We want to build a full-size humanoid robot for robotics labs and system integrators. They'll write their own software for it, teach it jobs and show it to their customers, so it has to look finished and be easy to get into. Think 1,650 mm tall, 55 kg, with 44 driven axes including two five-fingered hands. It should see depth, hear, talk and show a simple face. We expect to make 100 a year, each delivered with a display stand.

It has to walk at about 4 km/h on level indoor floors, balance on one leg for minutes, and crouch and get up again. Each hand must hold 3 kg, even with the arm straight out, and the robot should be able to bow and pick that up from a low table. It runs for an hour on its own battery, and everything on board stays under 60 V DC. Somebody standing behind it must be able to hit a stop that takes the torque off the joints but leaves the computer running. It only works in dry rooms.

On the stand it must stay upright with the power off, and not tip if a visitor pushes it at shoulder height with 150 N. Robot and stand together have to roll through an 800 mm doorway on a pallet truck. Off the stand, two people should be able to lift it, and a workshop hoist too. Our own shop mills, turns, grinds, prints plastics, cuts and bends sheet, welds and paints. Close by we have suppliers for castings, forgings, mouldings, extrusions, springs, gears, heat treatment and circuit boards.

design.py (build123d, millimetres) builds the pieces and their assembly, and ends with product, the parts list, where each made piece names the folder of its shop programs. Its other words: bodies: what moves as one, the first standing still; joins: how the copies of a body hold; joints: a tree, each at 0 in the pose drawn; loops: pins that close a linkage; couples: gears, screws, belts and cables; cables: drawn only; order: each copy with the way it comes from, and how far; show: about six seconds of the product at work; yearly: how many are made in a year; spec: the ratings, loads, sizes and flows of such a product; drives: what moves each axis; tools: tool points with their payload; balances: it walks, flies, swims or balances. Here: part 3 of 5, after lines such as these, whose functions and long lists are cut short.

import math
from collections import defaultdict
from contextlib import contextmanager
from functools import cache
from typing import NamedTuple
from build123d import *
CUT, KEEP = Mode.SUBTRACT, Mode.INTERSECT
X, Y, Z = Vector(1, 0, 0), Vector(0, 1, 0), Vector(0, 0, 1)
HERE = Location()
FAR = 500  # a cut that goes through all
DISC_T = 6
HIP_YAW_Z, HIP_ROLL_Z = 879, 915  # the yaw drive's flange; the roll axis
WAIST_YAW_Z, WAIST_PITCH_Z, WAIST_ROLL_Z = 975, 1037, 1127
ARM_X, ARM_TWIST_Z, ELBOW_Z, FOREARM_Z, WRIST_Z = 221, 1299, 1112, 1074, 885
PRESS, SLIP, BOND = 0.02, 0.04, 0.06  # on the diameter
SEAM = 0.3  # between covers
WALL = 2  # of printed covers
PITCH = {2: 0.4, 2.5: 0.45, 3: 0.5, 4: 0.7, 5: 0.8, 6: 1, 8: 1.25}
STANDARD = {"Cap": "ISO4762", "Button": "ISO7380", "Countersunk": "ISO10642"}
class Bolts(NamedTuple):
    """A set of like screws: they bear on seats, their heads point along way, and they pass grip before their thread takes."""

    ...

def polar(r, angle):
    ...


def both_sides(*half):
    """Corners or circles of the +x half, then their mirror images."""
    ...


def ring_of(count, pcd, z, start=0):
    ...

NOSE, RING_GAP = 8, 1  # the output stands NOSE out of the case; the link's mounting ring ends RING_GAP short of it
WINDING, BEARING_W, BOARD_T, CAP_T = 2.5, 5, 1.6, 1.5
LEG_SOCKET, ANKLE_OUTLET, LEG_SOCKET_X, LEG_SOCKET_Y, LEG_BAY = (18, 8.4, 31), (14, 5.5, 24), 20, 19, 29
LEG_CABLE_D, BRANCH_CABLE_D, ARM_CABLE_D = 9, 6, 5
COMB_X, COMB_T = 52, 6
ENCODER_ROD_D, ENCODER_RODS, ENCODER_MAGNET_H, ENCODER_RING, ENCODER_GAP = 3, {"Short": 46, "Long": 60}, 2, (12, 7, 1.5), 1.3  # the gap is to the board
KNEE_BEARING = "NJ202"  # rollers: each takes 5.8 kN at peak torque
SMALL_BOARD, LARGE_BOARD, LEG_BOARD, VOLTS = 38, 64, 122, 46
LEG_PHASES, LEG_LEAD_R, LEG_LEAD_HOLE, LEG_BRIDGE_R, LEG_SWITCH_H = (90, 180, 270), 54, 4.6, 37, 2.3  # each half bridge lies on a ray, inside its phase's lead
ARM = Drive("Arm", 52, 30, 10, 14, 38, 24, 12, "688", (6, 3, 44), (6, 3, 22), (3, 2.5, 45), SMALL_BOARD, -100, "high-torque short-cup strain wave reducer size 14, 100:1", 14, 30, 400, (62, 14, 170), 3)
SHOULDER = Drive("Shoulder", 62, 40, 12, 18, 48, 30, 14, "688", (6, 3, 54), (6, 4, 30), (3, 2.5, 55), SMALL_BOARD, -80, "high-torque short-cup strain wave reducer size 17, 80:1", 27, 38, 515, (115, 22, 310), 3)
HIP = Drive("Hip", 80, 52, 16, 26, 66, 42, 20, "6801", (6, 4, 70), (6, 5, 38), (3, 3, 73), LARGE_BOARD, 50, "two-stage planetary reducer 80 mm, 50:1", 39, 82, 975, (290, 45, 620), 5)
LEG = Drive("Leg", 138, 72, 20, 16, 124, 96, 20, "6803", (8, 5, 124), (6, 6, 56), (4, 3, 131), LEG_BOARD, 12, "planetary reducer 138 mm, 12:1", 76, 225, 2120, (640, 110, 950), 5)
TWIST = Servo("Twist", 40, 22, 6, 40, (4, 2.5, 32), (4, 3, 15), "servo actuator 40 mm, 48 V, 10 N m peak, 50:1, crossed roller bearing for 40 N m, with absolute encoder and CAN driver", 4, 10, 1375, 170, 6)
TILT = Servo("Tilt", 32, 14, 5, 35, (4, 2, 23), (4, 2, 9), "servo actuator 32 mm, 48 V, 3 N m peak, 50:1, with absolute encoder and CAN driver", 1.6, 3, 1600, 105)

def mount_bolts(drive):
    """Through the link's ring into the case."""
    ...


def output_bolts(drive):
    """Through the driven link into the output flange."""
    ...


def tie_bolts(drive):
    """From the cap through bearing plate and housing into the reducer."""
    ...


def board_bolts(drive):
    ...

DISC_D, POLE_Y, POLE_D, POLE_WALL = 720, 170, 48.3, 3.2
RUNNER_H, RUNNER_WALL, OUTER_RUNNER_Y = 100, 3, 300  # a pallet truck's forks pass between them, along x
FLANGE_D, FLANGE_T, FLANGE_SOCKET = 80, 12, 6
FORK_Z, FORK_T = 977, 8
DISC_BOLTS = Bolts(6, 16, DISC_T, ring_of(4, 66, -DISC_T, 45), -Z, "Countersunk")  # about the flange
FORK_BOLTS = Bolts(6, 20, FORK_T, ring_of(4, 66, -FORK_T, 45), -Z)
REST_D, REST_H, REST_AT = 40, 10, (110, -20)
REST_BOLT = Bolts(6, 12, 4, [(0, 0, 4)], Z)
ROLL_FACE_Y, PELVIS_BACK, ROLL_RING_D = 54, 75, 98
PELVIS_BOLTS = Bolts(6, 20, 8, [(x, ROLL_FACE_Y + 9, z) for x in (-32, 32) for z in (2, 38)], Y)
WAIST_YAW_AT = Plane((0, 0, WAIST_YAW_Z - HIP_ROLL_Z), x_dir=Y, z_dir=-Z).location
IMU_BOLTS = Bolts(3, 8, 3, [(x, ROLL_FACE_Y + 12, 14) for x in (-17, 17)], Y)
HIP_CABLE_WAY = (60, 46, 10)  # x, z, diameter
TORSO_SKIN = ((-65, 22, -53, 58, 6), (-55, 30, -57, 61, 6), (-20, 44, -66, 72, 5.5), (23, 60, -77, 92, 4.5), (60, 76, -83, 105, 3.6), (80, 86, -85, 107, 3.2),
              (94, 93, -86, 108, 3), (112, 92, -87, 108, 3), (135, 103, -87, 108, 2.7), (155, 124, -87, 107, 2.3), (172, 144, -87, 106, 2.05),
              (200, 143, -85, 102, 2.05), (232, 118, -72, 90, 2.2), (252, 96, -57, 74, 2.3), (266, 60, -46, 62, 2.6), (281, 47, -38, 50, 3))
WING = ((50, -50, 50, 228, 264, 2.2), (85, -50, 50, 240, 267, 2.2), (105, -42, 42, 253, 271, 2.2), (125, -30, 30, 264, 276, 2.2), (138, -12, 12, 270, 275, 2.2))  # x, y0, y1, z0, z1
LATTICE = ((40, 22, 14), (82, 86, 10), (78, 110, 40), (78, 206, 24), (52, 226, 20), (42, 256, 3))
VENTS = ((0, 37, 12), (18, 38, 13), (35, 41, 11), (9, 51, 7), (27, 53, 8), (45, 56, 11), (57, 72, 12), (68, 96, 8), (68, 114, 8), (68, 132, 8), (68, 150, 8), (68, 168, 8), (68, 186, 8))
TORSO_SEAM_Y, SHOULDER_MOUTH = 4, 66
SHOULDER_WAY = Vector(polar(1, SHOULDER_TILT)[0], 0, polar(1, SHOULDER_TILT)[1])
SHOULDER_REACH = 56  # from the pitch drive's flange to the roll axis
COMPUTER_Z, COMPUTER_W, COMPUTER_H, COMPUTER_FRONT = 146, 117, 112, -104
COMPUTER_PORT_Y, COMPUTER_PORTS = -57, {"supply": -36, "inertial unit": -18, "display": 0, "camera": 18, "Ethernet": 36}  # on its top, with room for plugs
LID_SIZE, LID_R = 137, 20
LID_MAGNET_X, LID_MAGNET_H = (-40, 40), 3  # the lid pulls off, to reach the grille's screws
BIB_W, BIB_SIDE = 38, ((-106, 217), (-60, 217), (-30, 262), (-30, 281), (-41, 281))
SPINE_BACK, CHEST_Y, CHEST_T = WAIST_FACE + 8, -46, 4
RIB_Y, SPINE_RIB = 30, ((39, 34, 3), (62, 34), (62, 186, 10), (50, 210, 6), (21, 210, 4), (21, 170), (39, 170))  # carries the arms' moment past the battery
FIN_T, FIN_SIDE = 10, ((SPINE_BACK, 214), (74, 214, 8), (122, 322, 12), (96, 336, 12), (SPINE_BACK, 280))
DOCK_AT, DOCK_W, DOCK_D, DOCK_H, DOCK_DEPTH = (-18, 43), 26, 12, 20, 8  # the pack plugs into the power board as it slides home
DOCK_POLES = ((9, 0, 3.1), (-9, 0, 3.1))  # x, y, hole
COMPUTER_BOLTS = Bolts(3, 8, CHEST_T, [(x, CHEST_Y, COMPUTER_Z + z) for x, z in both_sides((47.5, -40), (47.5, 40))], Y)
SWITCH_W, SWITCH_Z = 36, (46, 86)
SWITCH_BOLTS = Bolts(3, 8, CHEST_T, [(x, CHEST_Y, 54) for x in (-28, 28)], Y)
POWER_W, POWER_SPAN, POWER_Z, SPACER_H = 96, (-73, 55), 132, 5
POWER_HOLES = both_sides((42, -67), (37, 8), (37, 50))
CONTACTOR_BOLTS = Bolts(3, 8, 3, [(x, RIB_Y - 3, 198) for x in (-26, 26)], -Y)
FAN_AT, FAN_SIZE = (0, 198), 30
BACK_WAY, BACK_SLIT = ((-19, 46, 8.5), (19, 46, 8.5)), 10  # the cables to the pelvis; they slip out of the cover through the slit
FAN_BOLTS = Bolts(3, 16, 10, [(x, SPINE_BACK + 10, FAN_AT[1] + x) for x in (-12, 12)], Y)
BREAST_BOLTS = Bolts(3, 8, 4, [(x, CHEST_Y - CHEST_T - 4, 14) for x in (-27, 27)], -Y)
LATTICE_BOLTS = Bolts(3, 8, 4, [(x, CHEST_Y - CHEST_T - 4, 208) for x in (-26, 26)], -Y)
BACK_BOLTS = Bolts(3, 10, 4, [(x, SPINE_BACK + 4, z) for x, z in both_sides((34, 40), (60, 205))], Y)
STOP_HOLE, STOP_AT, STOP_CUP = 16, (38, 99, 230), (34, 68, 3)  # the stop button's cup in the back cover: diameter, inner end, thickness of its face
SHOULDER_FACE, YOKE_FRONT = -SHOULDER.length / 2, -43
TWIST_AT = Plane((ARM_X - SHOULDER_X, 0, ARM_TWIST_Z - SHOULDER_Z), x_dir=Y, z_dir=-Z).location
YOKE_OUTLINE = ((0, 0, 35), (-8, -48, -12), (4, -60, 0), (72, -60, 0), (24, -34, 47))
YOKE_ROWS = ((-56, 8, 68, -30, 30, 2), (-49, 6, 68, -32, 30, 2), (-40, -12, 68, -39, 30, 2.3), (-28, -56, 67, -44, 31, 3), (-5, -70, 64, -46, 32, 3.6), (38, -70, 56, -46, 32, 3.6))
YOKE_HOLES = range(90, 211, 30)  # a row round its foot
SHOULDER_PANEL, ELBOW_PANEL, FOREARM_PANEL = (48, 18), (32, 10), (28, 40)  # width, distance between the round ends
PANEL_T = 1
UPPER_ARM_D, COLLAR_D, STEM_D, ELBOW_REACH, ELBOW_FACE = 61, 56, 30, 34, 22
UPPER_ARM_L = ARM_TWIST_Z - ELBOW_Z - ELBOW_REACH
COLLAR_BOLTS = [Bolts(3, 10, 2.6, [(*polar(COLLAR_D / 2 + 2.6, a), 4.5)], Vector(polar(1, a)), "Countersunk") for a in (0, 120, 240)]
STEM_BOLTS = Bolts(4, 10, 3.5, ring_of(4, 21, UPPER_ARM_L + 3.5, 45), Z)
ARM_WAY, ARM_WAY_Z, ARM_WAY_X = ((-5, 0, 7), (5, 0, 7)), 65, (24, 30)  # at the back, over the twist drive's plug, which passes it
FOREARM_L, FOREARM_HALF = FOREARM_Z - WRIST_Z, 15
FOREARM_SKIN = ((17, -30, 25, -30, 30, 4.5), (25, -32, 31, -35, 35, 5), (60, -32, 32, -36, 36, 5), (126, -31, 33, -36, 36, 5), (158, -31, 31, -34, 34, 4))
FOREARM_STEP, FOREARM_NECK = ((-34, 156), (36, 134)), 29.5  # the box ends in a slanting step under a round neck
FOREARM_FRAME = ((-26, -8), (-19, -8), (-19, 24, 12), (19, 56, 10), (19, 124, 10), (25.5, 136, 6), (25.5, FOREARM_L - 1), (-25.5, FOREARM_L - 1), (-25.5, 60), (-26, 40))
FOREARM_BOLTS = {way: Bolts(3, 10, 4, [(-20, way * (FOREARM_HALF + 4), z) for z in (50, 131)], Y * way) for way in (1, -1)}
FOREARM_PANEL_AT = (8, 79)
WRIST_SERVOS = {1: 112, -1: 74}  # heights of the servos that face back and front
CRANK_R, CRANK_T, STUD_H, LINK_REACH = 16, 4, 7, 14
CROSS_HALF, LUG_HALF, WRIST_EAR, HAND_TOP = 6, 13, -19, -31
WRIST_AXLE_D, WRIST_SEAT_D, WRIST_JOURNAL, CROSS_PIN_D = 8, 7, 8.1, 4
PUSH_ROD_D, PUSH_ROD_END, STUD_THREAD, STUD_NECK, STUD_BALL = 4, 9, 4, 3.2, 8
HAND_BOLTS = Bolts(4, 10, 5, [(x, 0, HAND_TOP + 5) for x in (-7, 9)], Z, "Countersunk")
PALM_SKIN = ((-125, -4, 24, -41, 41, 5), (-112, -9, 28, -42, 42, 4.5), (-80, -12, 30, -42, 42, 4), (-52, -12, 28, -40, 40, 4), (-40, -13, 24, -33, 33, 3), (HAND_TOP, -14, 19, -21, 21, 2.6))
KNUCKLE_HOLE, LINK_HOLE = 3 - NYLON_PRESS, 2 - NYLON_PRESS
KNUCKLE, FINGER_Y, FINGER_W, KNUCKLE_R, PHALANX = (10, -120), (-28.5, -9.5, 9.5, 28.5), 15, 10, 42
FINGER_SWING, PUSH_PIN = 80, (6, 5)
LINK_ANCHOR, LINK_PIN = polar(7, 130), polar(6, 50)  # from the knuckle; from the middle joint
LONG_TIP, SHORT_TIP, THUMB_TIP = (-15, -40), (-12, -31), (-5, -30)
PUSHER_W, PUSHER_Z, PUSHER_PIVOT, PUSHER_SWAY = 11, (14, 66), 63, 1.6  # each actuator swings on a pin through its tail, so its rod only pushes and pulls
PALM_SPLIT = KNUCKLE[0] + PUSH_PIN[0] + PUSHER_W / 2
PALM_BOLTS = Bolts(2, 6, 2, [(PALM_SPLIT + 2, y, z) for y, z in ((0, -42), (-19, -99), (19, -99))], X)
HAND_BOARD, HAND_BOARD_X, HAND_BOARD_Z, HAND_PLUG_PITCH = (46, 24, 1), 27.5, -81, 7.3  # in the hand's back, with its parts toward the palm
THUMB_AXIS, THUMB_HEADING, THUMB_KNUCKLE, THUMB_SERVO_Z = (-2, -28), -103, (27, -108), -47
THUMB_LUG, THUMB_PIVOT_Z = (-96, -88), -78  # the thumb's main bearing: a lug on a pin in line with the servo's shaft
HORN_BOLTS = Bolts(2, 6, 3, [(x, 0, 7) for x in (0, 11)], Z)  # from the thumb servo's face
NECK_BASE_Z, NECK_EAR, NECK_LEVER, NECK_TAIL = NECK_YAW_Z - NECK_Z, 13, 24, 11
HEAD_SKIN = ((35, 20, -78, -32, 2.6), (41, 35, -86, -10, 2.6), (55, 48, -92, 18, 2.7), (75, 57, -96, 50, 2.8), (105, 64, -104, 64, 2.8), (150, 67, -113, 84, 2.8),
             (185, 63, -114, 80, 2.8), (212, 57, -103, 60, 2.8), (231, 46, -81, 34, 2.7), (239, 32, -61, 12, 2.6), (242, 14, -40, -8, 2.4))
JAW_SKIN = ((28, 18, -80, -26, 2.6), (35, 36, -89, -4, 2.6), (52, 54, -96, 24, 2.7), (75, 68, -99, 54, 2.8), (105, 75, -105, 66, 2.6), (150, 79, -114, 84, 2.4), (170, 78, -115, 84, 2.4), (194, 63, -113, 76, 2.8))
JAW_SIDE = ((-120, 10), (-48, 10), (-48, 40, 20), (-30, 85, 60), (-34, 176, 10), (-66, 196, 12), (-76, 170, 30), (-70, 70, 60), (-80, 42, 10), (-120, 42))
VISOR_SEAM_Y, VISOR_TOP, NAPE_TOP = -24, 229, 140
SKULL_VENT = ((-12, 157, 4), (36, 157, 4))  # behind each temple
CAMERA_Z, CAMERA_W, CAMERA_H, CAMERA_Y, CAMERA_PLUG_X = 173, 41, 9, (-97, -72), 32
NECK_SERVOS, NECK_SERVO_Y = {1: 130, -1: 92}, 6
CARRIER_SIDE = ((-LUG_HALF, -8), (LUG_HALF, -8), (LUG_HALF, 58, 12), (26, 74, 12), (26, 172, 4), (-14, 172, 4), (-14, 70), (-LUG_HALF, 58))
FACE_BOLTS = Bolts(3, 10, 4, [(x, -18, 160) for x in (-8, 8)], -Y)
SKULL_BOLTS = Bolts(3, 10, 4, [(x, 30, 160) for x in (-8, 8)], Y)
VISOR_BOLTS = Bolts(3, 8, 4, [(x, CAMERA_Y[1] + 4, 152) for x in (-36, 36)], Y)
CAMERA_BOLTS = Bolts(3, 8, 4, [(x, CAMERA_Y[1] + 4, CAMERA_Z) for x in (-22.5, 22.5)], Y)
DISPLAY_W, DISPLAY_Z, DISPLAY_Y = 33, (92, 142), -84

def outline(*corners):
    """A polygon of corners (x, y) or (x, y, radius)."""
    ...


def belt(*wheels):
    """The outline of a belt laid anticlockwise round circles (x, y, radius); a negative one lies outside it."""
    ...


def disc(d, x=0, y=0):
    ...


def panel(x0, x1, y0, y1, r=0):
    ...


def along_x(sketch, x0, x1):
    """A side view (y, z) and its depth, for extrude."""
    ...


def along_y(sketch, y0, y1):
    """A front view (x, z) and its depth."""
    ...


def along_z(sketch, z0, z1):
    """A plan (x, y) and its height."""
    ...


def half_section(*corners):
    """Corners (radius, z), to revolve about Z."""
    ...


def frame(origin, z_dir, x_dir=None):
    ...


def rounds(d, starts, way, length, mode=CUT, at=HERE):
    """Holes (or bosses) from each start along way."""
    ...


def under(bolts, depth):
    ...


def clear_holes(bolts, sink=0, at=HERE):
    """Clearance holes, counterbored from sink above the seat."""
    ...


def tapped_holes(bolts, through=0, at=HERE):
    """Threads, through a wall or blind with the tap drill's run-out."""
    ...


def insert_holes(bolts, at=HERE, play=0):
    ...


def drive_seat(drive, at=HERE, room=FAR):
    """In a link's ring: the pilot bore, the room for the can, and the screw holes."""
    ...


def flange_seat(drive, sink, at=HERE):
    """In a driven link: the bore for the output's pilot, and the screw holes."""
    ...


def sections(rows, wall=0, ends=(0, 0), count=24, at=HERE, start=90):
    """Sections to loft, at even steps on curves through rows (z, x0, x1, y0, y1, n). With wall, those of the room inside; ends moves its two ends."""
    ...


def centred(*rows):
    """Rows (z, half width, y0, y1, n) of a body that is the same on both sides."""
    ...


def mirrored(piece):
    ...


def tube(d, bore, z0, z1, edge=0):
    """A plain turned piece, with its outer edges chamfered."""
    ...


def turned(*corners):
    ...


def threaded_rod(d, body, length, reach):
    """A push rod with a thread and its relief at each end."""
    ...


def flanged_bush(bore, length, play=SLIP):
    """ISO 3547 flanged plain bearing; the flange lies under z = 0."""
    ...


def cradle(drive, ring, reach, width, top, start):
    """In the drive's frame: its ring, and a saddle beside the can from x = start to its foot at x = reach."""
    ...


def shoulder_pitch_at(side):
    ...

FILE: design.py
def make_computer():
    w, h = COMPUTER_W / 2, COMPUTER_H / 2
    with BuildPart() as computer:
        extrude(*along_y(panel(-w, w, COMPUTER_Z - h, COMPUTER_Z + h, 14), COMPUTER_FRONT, CHEST_Y - CHEST_T))
        with Locations(*((x, -93, COMPUTER_Z + z) for x in (-w, w) for z in (-30, -10, 10, 30))):
            Box(12, 6, 13, mode=CUT)  # ports
        with Locations(*((x, COMPUTER_PORT_Y, COMPUTER_Z + h) for x in COMPUTER_PORTS.values())):
            Box(12, 7, 16, mode=CUT)
        tapped_holes(COMPUTER_BOLTS)
    return computer.part


def make_network_switch():
    with BuildPart() as switch:
        extrude(*along_y(panel(-SWITCH_W, SWITCH_W, *SWITCH_Z, 3), CHEST_Y - CHEST_T - 16, CHEST_Y - CHEST_T))
        with Locations(*((x, COMPUTER_PORT_Y, SWITCH_Z[1] - 11) for x in (-SWITCH_W, SWITCH_W))):
            Box(24, 8, 12, mode=CUT)  # its sockets face sideways
        tapped_holes(SWITCH_BOLTS)
    return switch.part


def make_contactor():
    with BuildPart() as contactor:
        extrude(*along_y(panel(-31, 31, 192, 204, 3), RIB_Y - 3, RIB_Y))
        extrude(*along_y(panel(-20, 20, 184, 212, 3), RIB_Y - 36, RIB_Y - 3))
        clear_holes(CONTACTOR_BOLTS)
    return contactor.part


def make_fan():
    (x, z), r = FAN_AT, FAN_SIZE / 2
    with BuildPart() as fan:
        extrude(*along_y(panel(x - r, x + r, z - r, z + r, 2), SPINE_BACK, SPINE_BACK + 10))
        rounds(7, [(x + u, SPINE_BACK, z + v) for u, v, w in ring_of(7, 20, 0)], Y, 10)
        clear_holes(FAN_BOLTS)
    return fan.part


def make_power_board():
    with BuildPart() as board:
        extrude(panel(-POWER_W / 2, POWER_W / 2, *POWER_SPAN), BOARD_T)
        rounds(3.2, [(x, y, 0) for x, y in POWER_HOLES], Z, BOARD_T)
        for x, y, hole in DOCK_POLES:
            rounds(hole, [(DOCK_AT[0] + x, DOCK_AT[1] + y, 0)], Z, BOARD_T)
    return board.part


def make_board_spacer():
    return tube(6, 3.2, 0, SPACER_H)


# ======== Torso covers


@cache
def torso_body(wall=0):
    with BuildPart() as body:
        loft(sections(centred(*TORSO_SKIN), wall, (wall, -wall), count=36))
    return body.part


@cache
def torso_shell():
    """The whole skin with its two wings, open at the waist, the shoulders and the neck."""
    with BuildPart() as shell:
        add(torso_body())
        for side in (1, -1):
            loft(sections(WING, count=9, at=frame((0, 0, 0), X * side, Y * side)))
        add(torso_body(WALL), mode=CUT)
        for side in (1, -1):
            mouth = shoulder_pitch_at(side) * Pos(0, 0, SHOULDER_MOUTH - SHOULDER_REACH)
            extrude(mouth * panel(-90, 90, *sorted((side * 80, side * -44)), 20), -80, mode=CUT)
        extrude(*along_x(panel(-44, 44, -FAR, 30, 10), -FAR, FAR), mode=CUT)
        rounds(66, [(0, 0, 262)], Z, FAR)
    return shell.part


def torso_bosses(bolts):
    """Wells that reach from the skin in to the frame."""
    with BuildPart(mode=Mode.PRIVATE) as bosses:
        rounds(10, under(bolts, bolts.grip), bolts.way, 70, Mode.ADD)
        add(torso_body(WALL / 2), mode=KEEP)
    return bosses.part


def lattice_zone(less=0):
    """The part of the skin that the grille takes, with a strip that runs back along each flank."""
    with BuildPart() as zone:
        extrude(*along_y(outline(*both_sides(*((x - less, z, r) for x, z, r in LATTICE))), -FAR, -20))
        extrude(*along_x(panel(-FAR, -4 - less, 86 + less, 101 - less, 5), -FAR, FAR))
    return zone.part


def make_chest_cover():
    shell, bosses, opening = torso_shell(), torso_bosses(BREAST_BOLTS), lattice_zone()
    with BuildPart() as cover:
        add(shell)
        extrude(*along_y(panel(-FAR, FAR, -FAR, FAR), TORSO_SEAM_Y - SEAM, FAR), mode=CUT)
        add(opening, mode=CUT)
        add(bosses)
        clear_holes(BREAST_BOLTS, FAR)
    return cover.part


def make_chest_lattice():
    """The black grille round the computer."""
    shell, bosses, zone = torso_shell(), torso_bosses(LATTICE_BOLTS), lattice_zone(0.1)
    w, h = COMPUTER_W / 2 + 0.5, COMPUTER_H / 2 + 0.3
    with BuildPart() as lattice:
        add(zone)
        extrude(*along_y(panel(-w, w, COMPUTER_Z - h, COMPUTER_Z + h, 14), -FAR, 0), mode=CUT)
        add(shell, mode=KEEP)
        add(bosses)
        extrude(*along_y(belt((-36, 70, 6), (36, 70, 6)), -FAR, 0), mode=CUT)
        extrude([Plane.XZ * disc(d, x, z) for x, z, d in both_sides(*VENTS)], FAR, mode=CUT)
        clear_holes(LATTICE_BOLTS, FAR)
    return lattice.part


def make_back_cover():
    shell, bosses = torso_shell(), torso_bosses(BACK_BOLTS)
    with BuildPart() as cover:
        add(shell)
        extrude(*along_y(panel(-FAR, FAR, -FAR, FAR), -FAR, TORSO_SEAM_Y), mode=CUT)
        add(bosses)
        clear_holes(BACK_BOLTS, FAR)
        extrude(*along_y(panel(-FIN_T / 2 - 0.5, FIN_T / 2 + 0.5, 213, FAR), 0, FAR), mode=CUT)
        extrude(*along_z(panel(-16, 16, 0, 44, 5), 270, FAR), mode=CUT)  # cables to the head
        extrude([Plane.XZ * belt((-30, z, 2), (30, z, 2)) for z in range(178, 209, 7)], -FAR, mode=CUT)  # air outlet
        extrude(*along_y(belt(*BACK_WAY) + panel(-BACK_SLIT / 2, BACK_SLIT / 2, -FAR, BACK_WAY[0][1]), 0, FAR), mode=CUT)
        (x, face, z), (d, inner, thick) = STOP_AT, STOP_CUP
        rounds(d, [(x, inner, z)], Y, face - inner, Mode.ADD)
        rounds(d - 2 * WALL, [(x, inner, z)], Y, face - thick - inner)
        rounds(STOP_HOLE + 0.2, [(x, face, z)], -Y, 2 * thick)
    return cover.part


def make_chest_bib():
    """The sloping plate under the neck, with a three-cornered sound port."""
    body = torso_body()
    with BuildPart() as bib:
        extrude(*along_x(outline(*BIB_SIDE), -BIB_W, BIB_W))
        add(body, mode=CUT)
        rounds(68, [(0, 0, 200)], Z, FAR)
        extrude(*along_y(outline((0, 227, 3), (17, 246, 3), (-17, 246, 3)), -FAR, -75), mode=CUT)
    return bib.part


def make_computer_lid():
    r, w, h = LID_SIZE / 2, COMPUTER_W / 2 + 0.2, COMPUTER_H / 2 + 0.2
    with BuildPart() as lid:
        extrude(*along_y(panel(-r, r, -r, r, LID_R), -9, 5))
        fillet(lid.faces().sort_by(Axis.Y)[0].edges(), 8)
        extrude(*along_y(panel(-w, w, -h, h, 14), 0, 5), mode=CUT)
        extrude(*along_y(panel(8 - w, w - 8, 8 - h, h - 8, 8), WALL - 9, 0), mode=CUT)
        rounds(10, [(x, -2 * LID_MAGNET_H, 0) for x in LID_MAGNET_X], -Y, 2, Mode.ADD)
    return lid.part


def make_lid_magnet():
    return tube(6, 0, 0, LID_MAGNET_H)


# ======== Shoulder and upper arm


def make_shoulder_bracket():
    """Sits on the pitch drive's flange and holds the roll drive."""
    middle, r = SHOULDER.length / 2, 27
    with BuildPart() as bracket:
        cradle(SHOULDER, SHOULDER.d + 4, SHOULDER_REACH, 2 * r, middle + r, 43)
        extrude(*along_x(belt((-r - 9, 0, 0), (r + 9, 0, 0), (0, middle, r - 0.5)), -FAR, FAR), mode=KEEP)
        extrude(*along_z(belt((39, -11, 3.2), (39, 11, 3.2)), 0, NOSE), mode=CUT)
        rounds(22, [(*polar(44, a), 0) for a in (53, -53)], Z, NOSE)  # room for the yoke at both ends of its swing
        flange_seat(SHOULDER, 9, frame((SHOULDER_REACH, 0, middle), X, Z))
    return bracket.part


def panel_sketch(size, more=0):
    width, length = size
    return belt((0, 0, width / 2 + more), (length, 0, width / 2 + more))


def shoulder_panel_at(side):
    return frame((0, YOKE_FRONT + PANEL_T, 0), -Y, (side, 0, -1))


@cache
def make_left_shoulder_yoke():
    """From the roll drive's flange round to the flange of the twist drive."""
    with BuildPart() as yoke:
        loft(sections(YOKE_ROWS, count=20))
        extrude(*along_y(belt(*YOKE_OUTLINE), YOKE_FRONT, FAR), mode=KEEP)
        extrude(*along_y(disc(76), SHOULDER_FACE, FAR), mode=CUT)
        extrude(*along_y(outline((7, -FAR), (7, -20), (58, -20, 16), (76, -46), (FAR, FAR), (-FAR, FAR), (-FAR, -FAR)), SHOULDER_FACE, FAR), mode=CUT)
        extrude(shoulder_panel_at(1) * Pos(0, 0, -2) * (disc(FAR) - panel_sketch(SHOULDER_PANEL, 7)), 5, mode=CUT)
        extrude(shoulder_panel_at(1) * panel_sketch(SHOULDER_PANEL, 0.2), 5, mode=CUT)
        flange_seat(SHOULDER, 10, frame((0, SHOULDER_FACE, 0), Y, -SHOULDER_WAY))
        flange_seat(ARM, 40, TWIST_AT)
        for angle in YOKE_HOLES:
            rounds(2.4, [(*polar(33, angle), -3.5)], -Vector(polar(1, angle)), 7, at=TWIST_AT)
    return yoke.part


def make_right_shoulder_yoke():
    return mirrored(make_left_shoulder_yoke())


def dark_panel(size):
    """Closes the recess over a ring of screws, or a hatch. It sticks on with tape and peels off; "glue" is the nearest word"""
    with BuildPart() as plate:
        extrude(panel_sketch(size), PANEL_T)
    return plate.part


def make_shoulder_panel():
    return dark_panel(SHOULDER_PANEL)


def make_elbow_panel():
    return dark_panel(ELBOW_PANEL)


def make_forearm_panel():
    return dark_panel(FOREARM_PANEL)


def make_arm_collar():
    r = (COLLAR_D - SLIP) / 2
    with BuildPart() as collar:
        revolve(half_section((0, RING_GAP), (r, RING_GAP), (r, NOSE - 0.5), (r - 0.5, NOSE), (0, NOSE)), Axis.Z)
        drive_seat(ARM)
        for bolts in COLLAR_BOLTS:
            tapped_holes(bolts, through=12)
    return collar.part


def make_upper_arm():
    r, room, seat = UPPER_ARM_D / 2, ARM.d / 2 + 0.5, COLLAR_D / 2
    with BuildPart() as arm:
        revolve(half_section((seat + 0.4, RING_GAP), (r, RING_GAP), (r, 84, 20), (21, 100, 30), (STEM_D / 2, 140, 80), (STEM_D / 2, UPPER_ARM_L), (6, UPPER_ARM_L),
                             (6, 94), (16, 94), (room, 78), (room, NOSE), (seat, NOSE), (seat, RING_GAP + 0.4)), Axis.Z)
        extrude(*along_x(panel(-22, 22, 12, 44, 4.5), -FAR, 0), mode=CUT)  # window on the drive
        extrude(*along_x(Pos(0, ARM_WAY_Z) * belt(*ARM_WAY), 0, FAR), mode=CUT)
        for bolts in COLLAR_BOLTS:
            clear_holes(bolts._replace(grip=3))
        tapped_holes(STEM_BOLTS)
    return arm.part

def make_arm_cable_sleeve():
    with BuildPart() as sleeve:
        extrude(*along_x(belt(*ARM_WAY), *ARM_WAY_X))
        rounds(ARM_CABLE_D, [(0, y, 0) for y, z, r in ARM_WAY], X, FAR)
    return sleeve.part


def make_elbow_holder():
    """Holds the elbow drive under the upper arm's stem."""
    at = frame((ELBOW_REACH + UPPER_ARM_L, 0, ELBOW_FACE), -X, Y)
    with BuildPart() as holder:
        cradle(ARM, ARM.d + 3, ELBOW_REACH, STEM_D, ELBOW_FACE + STEM_D / 2, 21)
        clear_holes(STEM_BOLTS, 10, at)
    return holder.part


def make_elbow_bracket():
    """From the elbow drive's flange to the forearm's twist servo."""
    drop = ELBOW_Z - FOREARM_Z
    with BuildPart() as bracket:
        extrude(*along_z(belt((0, 0, 23), (5 - drop, 14, 5), (5 - drop, -14, 5)), -9, 0))
        extrude(*along_x(belt((-13, 0, 0), (13, 0, 0), (0, ELBOW_FACE, 13)), -drop, 6 - drop))
        extrude(frame((0, 0, PANEL_T - 9), -Z, -X) * panel_sketch(ELBOW_PANEL, 0.2), 5, mode=CUT)
        flange_seat(ARM, 6)
        flange_seat(TWIST, 3, frame((-drop, 0, ELBOW_FACE), -X, Y))
    return bracket.part


# ======== Forearm and wrist


def wrist_servo_at(way, side=1):
    return frame((0, way * (FOREARM_HALF + RING_GAP), WRIST_SERVOS[way * side]), Y * -way, X * side)


def make_forearm_frame():
    """Holds the twist servo and the two wrist servos, and ends in the wrist's ear."""
    with BuildPart() as bone:
        extrude(*along_y(outline(*FOREARM_FRAME), -FOREARM_HALF, FOREARM_HALF))
        extrude(*along_x(belt((0, 0, 8), (60, 200, 0), (-60, 200, 0)), -FAR, FAR), mode=KEEP)
        extrude(*along_y(panel(-22.2, 22.2, 138, FOREARM_L - TWIST.nose, 2.2), -FAR, FAR), mode=CUT)
        drive_seat(TWIST, frame((0, 0, FOREARM_L), -Z, Y), room=0)
        for way in (1, -1):
            drive_seat(TILT, wrist_servo_at(way))
        tapped_holes(FOREARM_BOLTS[1], 2 * FOREARM_HALF)
        extrude(*along_x(disc(WRIST_AXLE_D + 2), -FAR, 0), mode=CUT)
    return bone.part


def forearm_body(wall=0):
    w = FOREARM_NECK - wall
    with BuildPart() as body:
        loft(sections(FOREARM_SKIN, wall, (-wall, 0), count=16))
        extrude(*along_y(outline(*((x, z - wall) for x, z in FOREARM_STEP), (FAR, FAR), (-FAR, FAR)), -FAR, FAR), mode=CUT)
        extrude(*along_z(panel(-w, w, -w, w, 21 - wall), 125, FOREARM_L - RING_GAP + wall))
    return body.part


@cache
def make_forearm_shell():
    """The front of the left forearm, and the back of the right."""
    (x, z), outer, room = FOREARM_PANEL_AT, forearm_body(), forearm_body(1.8)
    hatch = frame((x, FOREARM_SKIN[2][3] + PANEL_T, z), -Y, -Z)
    with BuildPart() as shell:
        add(outer)
        add(room, mode=CUT)
        extrude(*along_y(panel(-FAR, FAR, -FAR, FAR), -SEAM / 2, FAR), mode=CUT)
        rounds(9, under(FOREARM_BOLTS[-1], 4), -Y, 18.5, Mode.ADD)
        extrude(hatch * panel_sketch(FOREARM_PANEL, 1.5), -1.8)
        extrude(hatch * panel_sketch(FOREARM_PANEL, 0.2), 5, mode=CUT)
        extrude(hatch * panel_sketch(FOREARM_PANEL, -4), -5, mode=CUT)
        extrude(*along_y(panel(-15, 15, 157, 177, 3), -FAR, 0), mode=CUT)  # window on the twist servo
        extrude(*along_y(panel(-13, 13, 181, FAR, 3), -FAR, 0), mode=CUT)  # room for the upper arm with the elbow fully bent
        extrude(*along_x(belt((-20, 143, 3), (0, 143, 3)), -FAR, 0), mode=CUT)  # cable way, open to the seam
        clear_holes(FOREARM_BOLTS[-1], FAR)
    return shell.part


def make_mirrored_forearm_shell():
    return mirrored(make_forearm_shell())


def make_servo_crank():
    with BuildPart() as crank:
        extrude(*along_z(belt((0, 0, 8.5), (CRANK_R, 0, 4.5)), -CRANK_T, 0))
        flange_seat(TILT, CRANK_T)
        rounds(STUD_THREAD, [(CRANK_R, 0, 0)], -Z, CRANK_T)
    return crank.part


def make_ball_link_stud():
    with BuildPart() as stud:
        revolve(half_section((0, -CRANK_T), (STUD_THREAD / 2, -CRANK_T), (STUD_THREAD / 2, 0), (3.5, 0), (3.5, 1), (2, 1.4), (STUD_NECK / 2, 3.2), (STUD_NECK / 2, STUD_H), (0, STUD_H)), Axis.Z)
        with Locations((0, 0, STUD_H)):
            Sphere(STUD_BALL / 2)
    return stud.part


def make_ball_link_eye():
    with BuildPart() as eye:
        Cylinder(STUD_BALL / 2 + 1.5, 3.4)
        rounds(3.2, [(4.5, 0, 0)], X, 3, Mode.ADD)
        rounds(4.6, [(6.5, 0, 0)], X, LINK_REACH - 6.5, Mode.ADD)
        Sphere(STUD_BALL / 2 + 0.01, mode=CUT)
        rounds(3, [(LINK_REACH, 0, 0)], -X, 7)
    return eye.part


def push_rod(height):
    """For a servo at that height over its cross; it goes 6 deep into each eye."""
    return threaded_rod(3, PUSH_ROD_D, push_rod_length(height), PUSH_ROD_END)


def push_rod_length(height):
    return height - 2 * (LINK_REACH - 6)


def make_long_wrist_rod():
    return push_rod(WRIST_SERVOS[1])


def make_short_wrist_rod():
    return push_rod(WRIST_SERVOS[-1])


def make_long_neck_rod():
    return push_rod(NECK_SERVOS[1])


def make_short_neck_rod():
    return push_rod(NECK_SERVOS[-1])


def make_hand_converter():
    with BuildPart() as converter:
        extrude(panel(-12.7, 12.7, -12.7, 12.7, 1.5), 10.2)  # the 1 x 1 inch case
    return converter.part


def make_wrist_cross():
    with BuildPart() as cross:
        extrude(*along_y(belt((0, 0, CROSS_HALF), (WRIST_EAR + 1.05, CROSS_HALF, 0), (WRIST_EAR + 1.05, -CROSS_HALF, 0)), -CROSS_HALF, CROSS_HALF))
        extrude(*along_y(disc(4 + SLIP), -FAR, FAR), mode=CUT)
        extrude(*along_x(disc(WRIST_SEAT_D), -FAR, -5), mode=CUT)
    return cross.part


def make_wrist_axle():
    """Along z from the underside of its head: an f7 journal, whose shoulder stops on the cross, and the end that is pressed in."""
    journal, seat = (WRIST_AXLE_D - SLIP / 2) / 2, (WRIST_SEAT_D + 1.5 * PRESS) / 2
    return turned((0, -1.5), (5.5, -1.5), (6, -1), (6, 0), (journal, 0), (journal, WRIST_JOURNAL), (seat, WRIST_JOURNAL), (seat, 17.5), (seat - 0.4, 18), (0, 18))


def make_wrist_bush():
    return flanged_bush(WRIST_AXLE_D, 7, SLIP / 2)


def make_hand_yoke():
    with BuildPart() as yoke:
        extrude(*along_y(belt((0, 0, 8), (-14, -20, 0), (-14, HAND_TOP, 0), (18, HAND_TOP, 0), (CRANK_R, 0, 4.5)), -LUG_HALF, LUG_HALF))
        extrude(*along_z(disc(FAR) - disc(32, 1), -FAR, -8), mode=CUT)
        extrude(*along_x(panel(-CROSS_HALF - 0.1, CROSS_HALF + 0.1, HAND_TOP + 5, FAR), -FAR, FAR), mode=CUT)
        extrude(*along_y(disc(13, -13.5, -17.6), -FAR, FAR), mode=CUT)  # the forearm's ear swings in here
        extrude(*along_y(disc(CROSS_PIN_D - PRESS), -FAR, FAR), mode=CUT)
        extrude(*along_y(disc(STUD_THREAD, CRANK_R), -FAR, FAR), mode=CUT)
        clear_holes(HAND_BOLTS)
    return yoke.part


# ======== Hand


def pusher_room(knuckle, y):
    """The pocket in which a finger's actuator sways."""
    x, low, high, w = knuckle[0] + PUSH_PIN[0], knuckle[1] + PUSHER_Z[0] - 0.5, knuckle[1] + PUSHER_Z[1] + 0.5, PUSHER_W / 2 + 0.3
    extrude(*along_y(outline((x - w, low), (x + w + PUSHER_SWAY, low), (x + w, high), (x - w, high)), y - w, y + w), mode=CUT)


@cache
def make_left_palm():
    x, z = KNUCKLE
    with BuildPart() as palm:
        loft(sections(PALM_SKIN, count=14))
        extrude(*along_x(panel(-FAR, FAR, -FAR, FAR), PALM_SPLIT, FAR), mode=CUT)
        for y in FINGER_Y:
            extrude(*along_x(panel(y - FINGER_W / 2 - 0.25, y + FINGER_W / 2 + 0.25, -FAR, z + KNUCKLE_R + 0.8), -FAR, FAR), mode=CUT)
            pusher_room(KNUCKLE, y)
            extrude(*along_x(panel(y - 2.5, y + 2.5, z, z + PUSHER_Z[1] + 5), PALM_SPLIT - PUSHER_W, FAR), mode=CUT)
        extrude(*along_y(outline((8, -126), (-12, -103), (-12, -126)), FINGER_Y[0] - FINGER_W / 2, FINGER_Y[1]), mode=CUT)  # room for the bent thumb
        extrude(*along_x(panel(-30, 30, -52, -46), PALM_SPLIT - PUSHER_W, FAR), mode=CUT)  # wire channel
        extrude(*along_y(belt((16, -49, 2), (FAR, -49, 2)), -FAR, FAR), mode=CUT)
        extrude(*along_z(panel(-FAR, THUMB_AXIS[0] + 8, -FAR, THUMB_AXIS[1] + 8, 4), THUMB_SERVO_Z, 0), mode=CUT)
        rounds(12.2, [(*THUMB_AXIS, THUMB_SERVO_Z)], -Z, 28)
        extrude(*along_z(panel(-FAR, THUMB_AXIS[0] + 6, -FAR, THUMB_AXIS[1] + 6, 4), THUMB_LUG[0] - SEAM, THUMB_LUG[1] + SEAM), mode=CUT)
        rounds(KNUCKLE_HOLE, [(*THUMB_AXIS, THUMB_SERVO_Z)], -Z, FAR)
        extrude(*along_y(disc(KNUCKLE_HOLE, x, z), -FAR, FAR), mode=CUT)
        extrude(*along_y(disc(LINK_HOLE, x + PUSH_PIN[0], z + PUSHER_PIVOT), -FAR, FAR), mode=CUT)
        extrude(*along_y(disc(LINK_HOLE, x + LINK_ANCHOR[0], z + LINK_ANCHOR[1]), -FAR, FAR), mode=CUT)
        insert_holes(HAND_BOLTS)
        insert_holes(PALM_BOLTS)
    return palm.part


def make_right_palm():
    return mirrored(make_left_palm())


def make_hand_back():
    w, h = HAND_BOARD[0] / 2 + SEAM, HAND_BOARD[1] / 2 + SEAM
    with BuildPart() as cover:
        loft(sections(PALM_SKIN, count=14))
        extrude(*along_x(panel(-FAR, FAR, KNUCKLE[1] + 2, 0), PALM_SPLIT, FAR), mode=KEEP)
        for y in FINGER_Y:
            pusher_room(KNUCKLE, y)
        extrude(*along_x(panel(-w, w, HAND_BOARD_Z - h, HAND_BOARD_Z + h), 0, HAND_BOARD_X), mode=CUT)
        extrude(*along_y(outline((0, HAND_BOARD_Z), (26.5, HAND_BOARD_Z), (26.5, -63), (23.5, -55), (23.5, -47), (0, -47)), -w, w), mode=CUT)  # plugs and leads
        clear_holes(PALM_BOLTS, FAR)
    return cover.part


def make_hand_board():
    width, height, thickness = HAND_BOARD
    with BuildPart() as board:
        extrude(panel(-width / 2, width / 2, -height / 2, height / 2), thickness)
    return board.part


def knuckle_features():
    """The knuckle's bore, the slit for tang and link, and the push pin's eye."""
    extrude(*along_y(disc(3.2), -FAR, FAR), mode=CUT)
    extrude(*along_y(disc(2 * KNUCKLE_R + 2), -1.15, 1.15), mode=CUT)
    extrude(*along_y(disc(2.2, *PUSH_PIN), -FAR, FAR), mode=CUT)


def make_finger_root():
    w = FINGER_W / 2
    with BuildPart() as root:
        extrude(*along_y(belt((0, 0, KNUCKLE_R), (0, -PHALANX, 8)), -w, w))
        fillet(root.edges().filter_by(Plane.XZ), 3)
        knuckle_features()
        extrude(*along_y(outline((-FAR, 0), (3, 0), (6, 12 - PHALANX), (FAR, -PHALANX), (-FAR, -PHALANX)), -1.15, 1.15), mode=CUT)
        extrude(*along_y(belt((0, -PHALANX, 8.6), (-20, 6 - PHALANX, 10)), -4.25, 4.25), mode=CUT)
        extrude(*along_y(disc(LINK_HOLE, 0, -PHALANX), -FAR, FAR), mode=CUT)
        with BuildSketch(Plane.XZ):  # the anchor pin's way
            SlotArc(Edge.make_three_point_arc(LINK_ANCHOR, polar(7, 180), polar(7, 132 + FINGER_SWING)), 2.5)
        extrude(amount=FINGER_W, both=True, mode=CUT)
    return root.part


def finger_tip(tip):
    w = FINGER_W / 2 - 0.5
    with BuildPart() as finger:
        extrude(*along_y(belt((0, 0, 8), (*tip, 5.5)), -w, w))
        fillet(finger.edges().filter_by(Plane.XZ), 4)
        for way in (1, -1):
            extrude(*along_y(belt((0, 0, 8.6), (-20, 0, 11)), way * 4, way * FAR), mode=CUT)
        extrude(*along_y(disc(19), -1.15, 1.15), mode=CUT)
        extrude(*along_y(disc(2.2), -FAR, FAR), mode=CUT)
        extrude(*along_y(disc(LINK_HOLE, *LINK_PIN), -FAR, FAR), mode=CUT)
    return finger.part


def make_long_finger_tip():
    return finger_tip(LONG_TIP)


def make_short_finger_tip():
    return finger_tip(SHORT_TIP)


def make_finger_link():
    length = math.dist(LINK_ANCHOR, (LINK_PIN[0], LINK_PIN[1] - PHALANX))
    with BuildPart() as link:
        extrude(belt((0, 0, 2.4), (4.5, -4.2, -3), (length - 4.5, -4.2, -3), (length, 0, 2.4), (length - 4.5, 4.2, -3), (4.5, 4.2, -3)), 0.75, both=True)
        rounds(2.2, [(0, 0, -1), (length, 0, -1)], Z, 2)
    return link.part


def make_finger_actuator_case():
    w = PUSHER_W / 2
    with BuildPart() as case:
        extrude(*along_z(panel(-w, w, -w, w, 1), *PUSHER_Z))
        rounds(4 + SLIP, [(0, 0, PUSHER_Z[0])], Z, 32)
        extrude(*along_y(disc(2 + SLIP, 0, PUSHER_PIVOT), -w, w), mode=CUT)
    return case.part


def make_finger_actuator_rod():
    with BuildPart() as rod:
        extrude(*along_z(disc(4), PUSHER_Z[0] + 10, PUSHER_Z[0] + 32))
        extrude(*along_y(belt((0, PUSH_PIN[1], 1.75), (0, PUSHER_Z[0] + 12, 1.75)), -0.9, 0.9))
        extrude(*along_y(disc(2, 0, PUSH_PIN[1]), -1, 1), mode=CUT)
    return rod.part


def make_thumb_servo_case():
    return turned((0, -28), (6, -28), (6, 0), (2.05, 0), (2.05, -8), (0, -8))


def make_thumb_servo_shaft():
    with BuildPart() as shaft:
        extrude(*along_z(disc(4), -8, 1))
        extrude(*along_z(belt((0, 0, 4), (11, 0, 3)), 1, 4))
        tapped_holes(HORN_BOLTS)
    return shaft.part


def make_thumb_base():
    """About the swing axis; it houses the thumb's actuator."""
    (x, z), w = THUMB_KNUCKLE, PUSHER_W / 2 + 0.3
    with BuildPart() as base:
        extrude(*along_y(outline((16, z - 6, 5), (42.5, z - 6, 8), (42.5, -33, 12), (16, -33, 5)), -11, 11))
        fillet(base.edges().filter_by(Plane.XZ), 4)
        extrude(*along_z(belt((0, 0, 5.5), (19, 0, 5.5)), THUMB_SERVO_Z + 4, THUMB_SERVO_Z + 11))
        extrude(*along_z(belt((0, 0, 4.5), (19, 0, 5.5)), *THUMB_LUG))
        rounds(3.1, [(0, 0, THUMB_LUG[1])], -Z, FAR)
        clear_holes(HORN_BOLTS, 4, Pos(0, 0, THUMB_SERVO_Z))
        extrude(*along_x(panel(-FINGER_W / 2 - 0.25, FINGER_W / 2 + 0.25, -FAR, z + KNUCKLE_R + 0.8), 0, FAR), mode=CUT)
        extrude(*along_z(panel(x + PUSH_PIN[0] - w, x + PUSH_PIN[0] + w, -w, w), z, z + PUSHER_Z[0]), mode=CUT)
        pusher_room(THUMB_KNUCKLE, 0)
        extrude(*along_y(disc(KNUCKLE_HOLE, x, z), -FAR, FAR), mode=CUT)
        extrude(*along_y(disc(LINK_HOLE, x + PUSH_PIN[0], z + PUSHER_PIVOT), -FAR, FAR), mode=CUT)
        rounds(6, [(x + PUSH_PIN[0], 0, z)], Z, FAR)  # passes the lead's plug
    return base.part


def make_thumb_tip():
    with BuildPart() as tip:
        extrude(*along_y(belt((0, 0, KNUCKLE_R), (*THUMB_TIP, 6.5)), -FINGER_W / 2, FINGER_W / 2))
        fillet(tip.edges().filter_by(Plane.XZ), 3)
        knuckle_features()
    return tip.part


# ======== Neck and head


def make_neck_base():
    """On the yaw servo's flange: two ears for the cross, and a tail for the rods' balls."""
    floor = NECK_BASE_Z + 6
    with BuildPart() as base:
        extrude(*along_x(belt((-17, NECK_BASE_Z, 0), (17, NECK_BASE_Z, 0), (0, 0, 10)), -28, 28))
        extrude(*along_y(outline(*both_sides((28, NECK_BASE_Z), (28, -3, 10), (20, 11))), -FAR, FAR), mode=KEEP)
        extrude(*along_y(panel(-NECK_EAR, NECK_EAR, floor, FAR), -FAR, FAR), mode=CUT)
        extrude(*along_x(outline((0, NECK_BASE_Z), (NECK_LEVER + 4, NECK_BASE_Z), (NECK_LEVER + 4, 4, 3.5), (NECK_LEVER - 4, 4, 3.5), (NECK_LEVER - 4, floor), (0, floor)), -NECK_TAIL, NECK_TAIL))
        extrude(*along_x(disc(CROSS_PIN_D - PRESS), -FAR, FAR), mode=CUT)
        for way in (X, -X):
            tapped_holes(Bolts(STUD_THREAD, CRANK_T, 0, [way * NECK_TAIL + Y * NECK_LEVER], way))
        flange_seat(TWIST, 3, frame((0, 0, NECK_BASE_Z), -Z, Y))
    return base.part


def make_neck_cross():
    reach = NECK_EAR - 0.1
    with BuildPart() as cross:
        extrude(*along_y(panel(-reach, reach, -CROSS_HALF, CROSS_HALF, 2), -CROSS_HALF, CROSS_HALF))
        extrude(*along_y(disc(4 + SLIP), -FAR, FAR), mode=CUT)
        extrude(*along_x(disc(4 + SLIP), -FAR, FAR), mode=CUT)
    return cross.part


def neck_servo_at(way):
    return frame((way * (FOREARM_HALF + RING_GAP), NECK_SERVO_Y, NECK_SERVOS[way]), X * -way, Y)


def make_neck_post():
    """Rises from the cross into the head, and holds the two servos that tilt it."""
    with BuildPart() as post:
        extrude(*along_x(outline(*CARRIER_SIDE), -FOREARM_HALF, FOREARM_HALF))
        extrude(*along_y(belt(*both_sides((0, 0, 7.5), (15, 14, -7.5), (40, 34, 0), (40, FAR, 0))), -FAR, FAR), mode=KEEP)
        revolve(half_section((16.5, -20), (60, -20), (60, 80), (16.5, 56, 10)), Axis.Z, mode=CUT)
        extrude(*along_x(panel(-CROSS_HALF - 0.1, CROSS_HALF + 0.1, -FAR, 14, 3.2), -FAR, FAR), mode=CUT)
        extrude(*along_y(disc(CROSS_PIN_D - PRESS), -FAR, FAR), mode=CUT)
        for way in (1, -1):
            drive_seat(TILT, neck_servo_at(way))
        tapped_holes(FACE_BOLTS)
        tapped_holes(SKULL_BOLTS)
    return post.part


def make_face_carrier():
    wall = CAMERA_Y[1]
    with BuildPart() as carrier:
        extrude(*along_y(outline(*both_sides((30, 88, 5), (42, 146, 10), (42, 184, 5))), wall, wall + 4))
        extrude(*along_y(panel(-16, 16, 151, 169, 3), wall, -14))
        extrude(*along_y(panel(-13, 13, 154, 166, 2), wall, -18), mode=CUT)
        extrude(*along_y(panel(-28, 28, 97, 137, 4), DISPLAY_Y, wall))
        extrude(*along_y(panel(-24, 24, 101, 133, 2), -FAR, wall + 4), mode=CUT)
        extrude(*along_y(panel(CAMERA_PLUG_X - 4, CAMERA_PLUG_X + 4, CAMERA_Z - 7, CAMERA_Z + 7, 2), wall, wall + 4), mode=CUT)  # passes a USB type C plug's moulding, 12.35 x 6.5
        for bolts in (FACE_BOLTS, VISOR_BOLTS, CAMERA_BOLTS):
            clear_holes(bolts)
    return carrier.part


def camera_slot(more=0):
    return belt((CAMERA_H - CAMERA_W, CAMERA_Z, CAMERA_H + more), (CAMERA_W - CAMERA_H, CAMERA_Z, CAMERA_H + more))


def make_depth_camera():
    with BuildPart() as camera:
        extrude(*along_y(camera_slot(), CAMERA_Y[0] - 6, CAMERA_Y[1]))
        rounds(11, [(x, CAMERA_Y[0] - 6, CAMERA_Z) for x in (-31, 31)], Y, 3)
        tapped_holes(CAMERA_BOLTS)
        extrude(*along_y(belt(*((CAMERA_PLUG_X, CAMERA_Z + z, 1.3) for z in (-2.9, 2.9))), CAMERA_Y[1] - 6.2, CAMERA_Y[1]), mode=CUT)  # USB type C
    return camera.part


def make_face_display():
    with BuildPart() as display:
        extrude(*along_y(panel(-DISPLAY_W, DISPLAY_W, *DISPLAY_Z, 3), DISPLAY_Y - 4, DISPLAY_Y))
    return display.part


@cache
def head_body(wall=0):
    with BuildPart() as body:
        loft(sections(centred(*HEAD_SKIN), wall, (wall, -wall), count=30))
    return body.part


@cache
def head_shell():
    """The whole skin, with the wells of its screws and the opening for the neck."""
    outer, room = head_body(), head_body(WALL)
    with BuildPart() as hollow:
        add(room)
        rounds(10, under(SKULL_BOLTS, SKULL_BOLTS.grip), Y, FAR)
        rounds(9, under(VISOR_BOLTS, VISOR_BOLTS.grip), -Y, FAR)
    with BuildPart() as shell:
        add(outer)
        add(hollow.part, mode=CUT)
        extrude(*along_z(panel(-33, 33, -30, 40, 12), 0, 80), mode=CUT)
    return shell.part


def make_visor():
    shell = head_shell()
    with BuildPart() as visor:
        add(shell)
        extrude(*along_x(panel(-FAR, VISOR_SEAM_Y, 0, VISOR_TOP), -FAR, FAR), mode=KEEP)
        extrude(*along_y(camera_slot(0.4), -FAR, CAMERA_Y[1]), mode=CUT)
        insert_holes(VISOR_BOLTS, play=0.1)
    return visor.part


def make_skull():
    shell = head_shell()
    with BuildPart() as skull:
        add(shell)
        extrude(*along_x(panel(-FAR, FAR, NAPE_TOP, FAR) - panel(-FAR, VISOR_SEAM_Y + SEAM, 0, VISOR_TOP + SEAM), -FAR, FAR), mode=KEEP)
        extrude(*along_x(belt(*SKULL_VENT), -FAR, FAR), mode=CUT)
        clear_holes(SKULL_BOLTS, FAR)
    return skull.part


def make_nape_cover():
    shell = head_shell()
    with BuildPart() as nape:
        add(shell)
        extrude(*along_x(panel(VISOR_SEAM_Y + SEAM, FAR, 0, NAPE_TOP), -FAR, FAR), mode=KEEP)
        extrude([Plane.YZ * belt((y, 104, 1.5), (y, 128, 1.5)) for y in range(0, 25, 6)], FAR, both=True, mode=CUT)  # sound slots
    return nape.part


def make_jaw_frame():
    """The bright band from temple to temple under the chin."""
    head = head_body()
    with BuildPart() as jaw:
        loft(sections(centred(*JAW_SKIN)))
        extrude(*along_x(outline(*JAW_SIDE), -FAR, FAR), mode=KEEP)
        add(head, mode=CUT)
    return jaw.part


# ======== Where each copy sits, what it moves with, and in which order it goes in

PLACES, BODIES = defaultdict(list), defaultdict(list)
BOUGHT, JOINS, JOINTS, LOOPS, COUPLES, AXES, CABLES, TOOLS, ORDER = {}, [], [], [], [], [], [], [], []
BENCHES = [ORDER]
SIDES = ((1, "left"), (-1, "right"))
SOCKETS = {}  # joint: the body, frame and size of its drive


def new(name, body, place, **joins):
    """A further copy of a piece; press=..., glue=... name what it is joined to."""
    PLACES[name].append(place)
    copy = f"{name}-{len(PLACES[name])}"
    BODIES[body].append(copy)
    JOINS.extend([copy, other, how] for how, other in joins.items())
    return copy


def step(copies, *moves, **words):
    """One step of assembly; the moves lead from the copies' place outward."""
    if len(moves) == 1:
        words |= {"from": moves[0].normalized(), "travel": round(moves[0].length, 1)}
    elif moves:
        words["path"] = moves
    BENCHES[-1].append({"put": list(copies), **words})


def put(name, body, place, *moves, **joins):
    copy = new(name, body, place, **joins)
    step([copy], *moves)
    return copy


@contextmanager
def group(name, *moves):
    """What is put together on a bench of its own, and then goes in as one."""
    BENCHES.append([])
    yield
    ORDER.append({"group": name, "steps": BENCHES.pop()})
    step(["@" + name], *moves)


def spot(at, point):
    return (at * Pos(point)).position


def heading(at, way):
    return spot(at, way) - at.position


def flip(side):
    """Takes a point or direction of the left side to this side."""
    return lambda *v: Vector(side * Vector(*v).X, Vector(*v).Y, Vector(*v).Z)


def screw_in(bolts, body, at, side=1, approach=18):
    size, m = f"M{bolts.d}x{bolts.length}", flip(side)
    name = f"{bolts.head} screw {size}"
    BOUGHT[name] = {"bought": f"{STANDARD[bolts.head]} {size}", "finish": "blackened steel"}
    step([new(name, body, at * frame(m(p), m(bolts.way))) for p in bolts.seats], heading(at, m(bolts.way)) * (bolts.length + approach))


def set_inserts(bolts, body, at, side=1, **joins):
    name, m = f"Insert M{bolts.d}", flip(side)
    BOUGHT[name] = {"bought": f"INSERT M{bolts.d}x4"}
    step([new(name, body, at * frame(m(p), m(bolts.way)), **joins) for p in under(bolts, bolts.grip)], heading(at, m(bolts.way)) * 80)


def melt_in(bolts, host, body, at, side=1):
    """Knurled inserts for these screws, melted into nylon; "press" is the nearest word"""
    set_inserts(bolts, body, at, side, press=host)


def dowel(d, length, body, start, way, host, kind=None):
    """A pin that is pressed in against way, and then reaches from start along it. Those in nylon are knurled at one end; the knurl is left undrawn"""
    name, size = f"{kind} pin {d}x{length}" if kind else f"Pin {d}x{length}", f"{d}x{length}"
    special = {"Hardened": f"hardened dowel pin ISO 8734 {size}", "Knurled": f"stainless hinge pin {size}, one end knurled"}
    BOUGHT[name] = {"bought": special[kind], "material": "steel", "finish": "steel", "grams": round(0.0062 * d * d * length, 1)} if kind else {"bought": f"ISO2338 {size}"}
    return put(name, body, frame(start, way), way * (length + 20), press=host)


def bearing(size, place, way, inner_body, shaft, outer_body, housing):
    """The outer ring is a push fit (H7) against a shoulder, which the opposite bearing keeps it on; "press" is the nearest word"""
    rings = []
    for ring, body, host, grams in (("inner", inner_body, shaft, 14), ("outer", outer_body, housing, 35)):
        name = f"Bearing {size} {ring} ring"
        roller = {"bought": f"cylindrical roller bearing {size}, 15 x 35 x 11, greased", "material": "steel", "finish": "steel", "grams": grams}
        BOUGHT[name] = roller if size == KNEE_BEARING else {"bought": f"BEARING {size}"}
        rings.append(new(name, body, place, press=host))
    step(rings, way * 40)


def hinge(name, on, moves, at, axis, span=None):
    JOINTS.append({"name": name, "type": "hinge", "on": on, "moves": moves, "at": Vector(at), "axis": axis} | ({"range": span} if span else {}))


def threads_for(*sets):
    """The tapped holes of a bought unit."""
    return [{"male": False, "d": b.d, "pitch": PITCH[b.d], "from": p, "to": q} for b in sets for p, q in zip(under(b, b.grip), under(b, b.length + 2 * PITCH[b.d]))]


def driven(joint, by, unit, axis=None, other=None):
    """Lists a driven axis. Two units that share two axes through rods each stand for one; other: the second axis, and what the rods make of torque and speed."""
    _, share, pace = other or (None, 1, 1)
    AXES.append({"joint": axis or joint, "by": by, "rated": round(unit.rated * share, 1), "peak": round(unit.peak * share, 1), "speed": round(unit.speed * pace)} | ({"with": other[0]} if other else {}))


def build_driver(drive, body, at):
    kind = {SMALL_BOARD: "Small", LARGE_BOARD: "Large", LEG_BOARD: "Leg"}[drive.board]
    board, top, lift = put(f"{kind} driver board", body, at * Pos(0, 0, drive.board_z)), at * Pos(0, 0, drive.board_z + BOARD_T), heading(at, Z) * 10
    if drive is not LEG:
        put(f"{kind} thermal pad", body, top, lift, glue=board)
        return put("Drive socket", body, top * Pos(drive.socket_x, 0, 0), lift, solder=board)
    step([new("Leg drive socket", body, top * Pos(LEG_SOCKET_X, side * LEG_SOCKET_Y, 0), solder=board) for side in (1, -1)], lift)
    return put("Ankle outlet", body, top * Pos(LEG_SOCKET_X, 0, 0), lift, solder=board)


def build_drive(drive, joint, body, at, *moves, axis=None, other=None):
    """Builds the drive of a hinge on the bench, sets it into the ring of body, and screws it fast."""
    turning = next(j for j in JOINTS if j["name"] == joint)
    output_body = turning["moves"] if turning["on"] == body else turning["on"]
    rotor_body, back, size, gear = f"{joint} rotor", heading(at, Z), drive.name, drive.reducer
    hinge(rotor_body, body, rotor_body, spot(at, Z * drive.stack_from), turning["axis"])
    tail, magnets = at * Pos(0, 0, drive.length - drive.tail.length), at * Pos(0, 0, drive.board_z - ENCODER_GAP)
    motor = f"frameless BLDC motor {drive.stator} x {drive.stack}, 48 V, with thermistor"
    reducer = {"bought": drive.gearing + ", sealed, with crossed roller bearing", "material": "steel", "finish": "steel"}
    BOUGHT.update({
        f"{size} drive stator": {"bought": motor, "material": "copper", "finish": "copper", "grams": drive.grams[0]},
        f"{size} drive rotor": {"bought": motor, "material": "steel", "finish": "nickel", "grams": drive.grams[1]},
        f"{gear} reducer case": reducer | {"grams": round(0.6 * drive.grams[2]), "threads": threads_for(mount_bolts(drive), tie_bolts(drive))},
        f"{gear} reducer output": reducer | {"grams": round(0.3 * drive.grams[2]), "threads": threads_for(output_bolts(drive))},
        f"{gear} reducer input": reducer | {"grams": round(0.1 * drive.grams[2])},
    })
    with group(f"{joint} drive", *(moves or [back * 100])):
        housing = put(f"{size} drive housing", body, at)
        stator = put(f"{size} drive stator", body, at, back * 50, glue=housing)
        plate = new(f"{drive.tail.name} drive bearing plate", body, tail)
        with group(rotor_body, back * 70):
            shaft = put(f"{size} drive shaft", rotor_body, at)
            rotor = put(f"{size} drive rotor", rotor_body, at, back * 50, glue=shaft)
            bearing(drive.bearing, at * Pos(0, 0, drive.stack_from - 1 - BEARING_W), -back, rotor_body, shaft, body, housing)
            bearing(drive.bearing, at * Pos(0, 0, drive.stack_to + 1), back, rotor_body, shaft, body, plate)
            put("Encoder ring", rotor_body, magnets, back * 10, glue=shaft)
        step([plate], back * 20)
        # The reducer slides on to the hexagon by hand; a film of removable retaining compound takes up the play
        gears = [new(f"{gear} reducer input", rotor_body, at, glue=shaft), new(f"{gear} reducer output", output_body, at)]
        step([new(f"{gear} reducer case", body, at), *gears], back * -20)
        rod_end = magnets * Pos(0, 0, -ENCODER_MAGNET_H)  # the magnet is set flush with the shaft's end
        rod = put("Long encoder rod" if gear == "Hip" else "Short encoder rod", output_body, rod_end, back * 70, glue=gears[1])
        put("Encoder magnet", output_body, rod_end, back * 10, glue=rod)
        with group(f"{joint} driver", back * 20):
            socket = build_driver(drive, body, at)
        screw_in(board_bolts(drive), body, at)
        if drive is LEG:
            with group(f"{joint} cap", back * 20):
                cap = put("Leg drive cap", body, at)
                step([new("Leg thermal pad", body, at * Rot(0, 0, a) * Pos(LEG_BRIDGE_R, 0, 0), glue=cap) for a in LEG_PHASES], back * -20)
        else:
            put(f"{drive.tail.name} drive cap", body, tail, back * 20)
        screw_in(tie_bolts(drive), body, at)
        if drive is LEG:
            put("Cable comb", body, at * frame((COMB_X, 0, drive.board_z + BOARD_T), X, Y), back * 20, glue=cap)
        else:
            put("Drive plug", body, at * Pos(drive.socket_x, 0, drive.board_z + BOARD_T), back * 10, press=socket)
    screw_in(mount_bolts(drive), body, at)
    COUPLES.append({"follows": rotor_body, "drive": joint, "ratio": drive.ratio if turning["on"] == body else -drive.ratio, "between": gears, "unit": True})
    driven(joint, [stator, rotor], drive, axis, other)
    SOCKETS[joint] = body, at, drive


def fit_servo(servo, joint, body, at, *moves, axis=None, other=None):
    turning = next(j for j in JOINTS if j["name"] == joint)
    unit = {"bought": servo.bought, "material": "aluminium"}
    BOUGHT[f"{servo.name} servo case"] = unit | {"finish": "black paint", "grams": 0.9 * servo.grams, "threads": threads_for(mount_bolts(servo))}
    BOUGHT[f"{servo.name} servo output"] = unit | {"finish": "steel", "grams": 0.1 * servo.grams, "threads": threads_for(output_bolts(servo))}
    parts = [new(f"{servo.name} servo case", body, at), new(f"{servo.name} servo output", turning["moves"] if turning["on"] == body else turning["on"], at)]
    step(parts, *(moves or [heading(at, Z) * 60]))
    screw_in(mount_bolts(servo), body, at)
    driven(joint, parts, servo, axis, other)
    SOCKETS[joint] = body, at, servo


PELVIS = Pos(0, 0, HIP_ROLL_Z)


def build_stand():
    foot, head = Pos(0, POLE_Y, DISC_T), frame((0, POLE_Y, FORK_Z), -Z, X)
    pole = put("Stand pole", "pelvis", foot * Pos(0, 0, FLANGE_T - FLANGE_SOCKET))
    put("Stand flange", "pelvis", foot, Z * -20, weld=pole)  # TIG fillet all round
    put("Stand flange", "pelvis", head, Z * 20, weld=pole)
    with group("stand disc", Z * -20):
        plate = put("Stand disc", "pelvis", HERE)
        put("Middle runner", "pelvis", HERE, Z * -20, weld=plate)  # stitched along both sides, like the outer ones
        for side in (1, -1):
            put("Outer runner", "pelvis", Pos(0, side * OUTER_RUNNER_Y, 0), Z * -20, weld=plate)
    screw_in(DISC_BOLTS, "pelvis", foot)
    put("Stand fork", "pelvis", Pos(0, 0, FORK_Z), Z * 20)
    screw_in(FORK_BOLTS, "pelvis", head)
    for side in (1, -1):
        rest = Pos(side * REST_AT[0], REST_AT[1], FORK_Z + FORK_T)
        put("Handle rest", "pelvis", rest, Z * 20)
        screw_in(REST_BOLT, "pelvis", rest)

def build_pelvis():
    plate = put("Pelvis plate", "pelvis", PELVIS)
    for side in (1, -1):
        put("Hip cable sleeve", "pelvis", PELVIS * frame((side * HIP_CABLE_WAY[0], PELVIS_BACK, HIP_CABLE_WAY[1]), -Y), Y * 30, glue=plate)
    hinge("waist yaw", "pelvis", "waist yoke", (0, 0, WAIST_YAW_Z), Z, (-60, 60))
    with group("pelvis bracket", Y * -40):
        put("Pelvis bracket", "pelvis", PELVIS * WAIST_YAW_AT)
        build_drive(HIP, "waist yaw", "pelvis", PELVIS * WAIST_YAW_AT)
    screw_in(PELVIS_BOLTS, "pelvis", PELVIS)
    put("Inertial unit", "pelvis", PELVIS, Y * 30)
    screw_in(IMU_BOLTS, "pelvis", PELVIS)
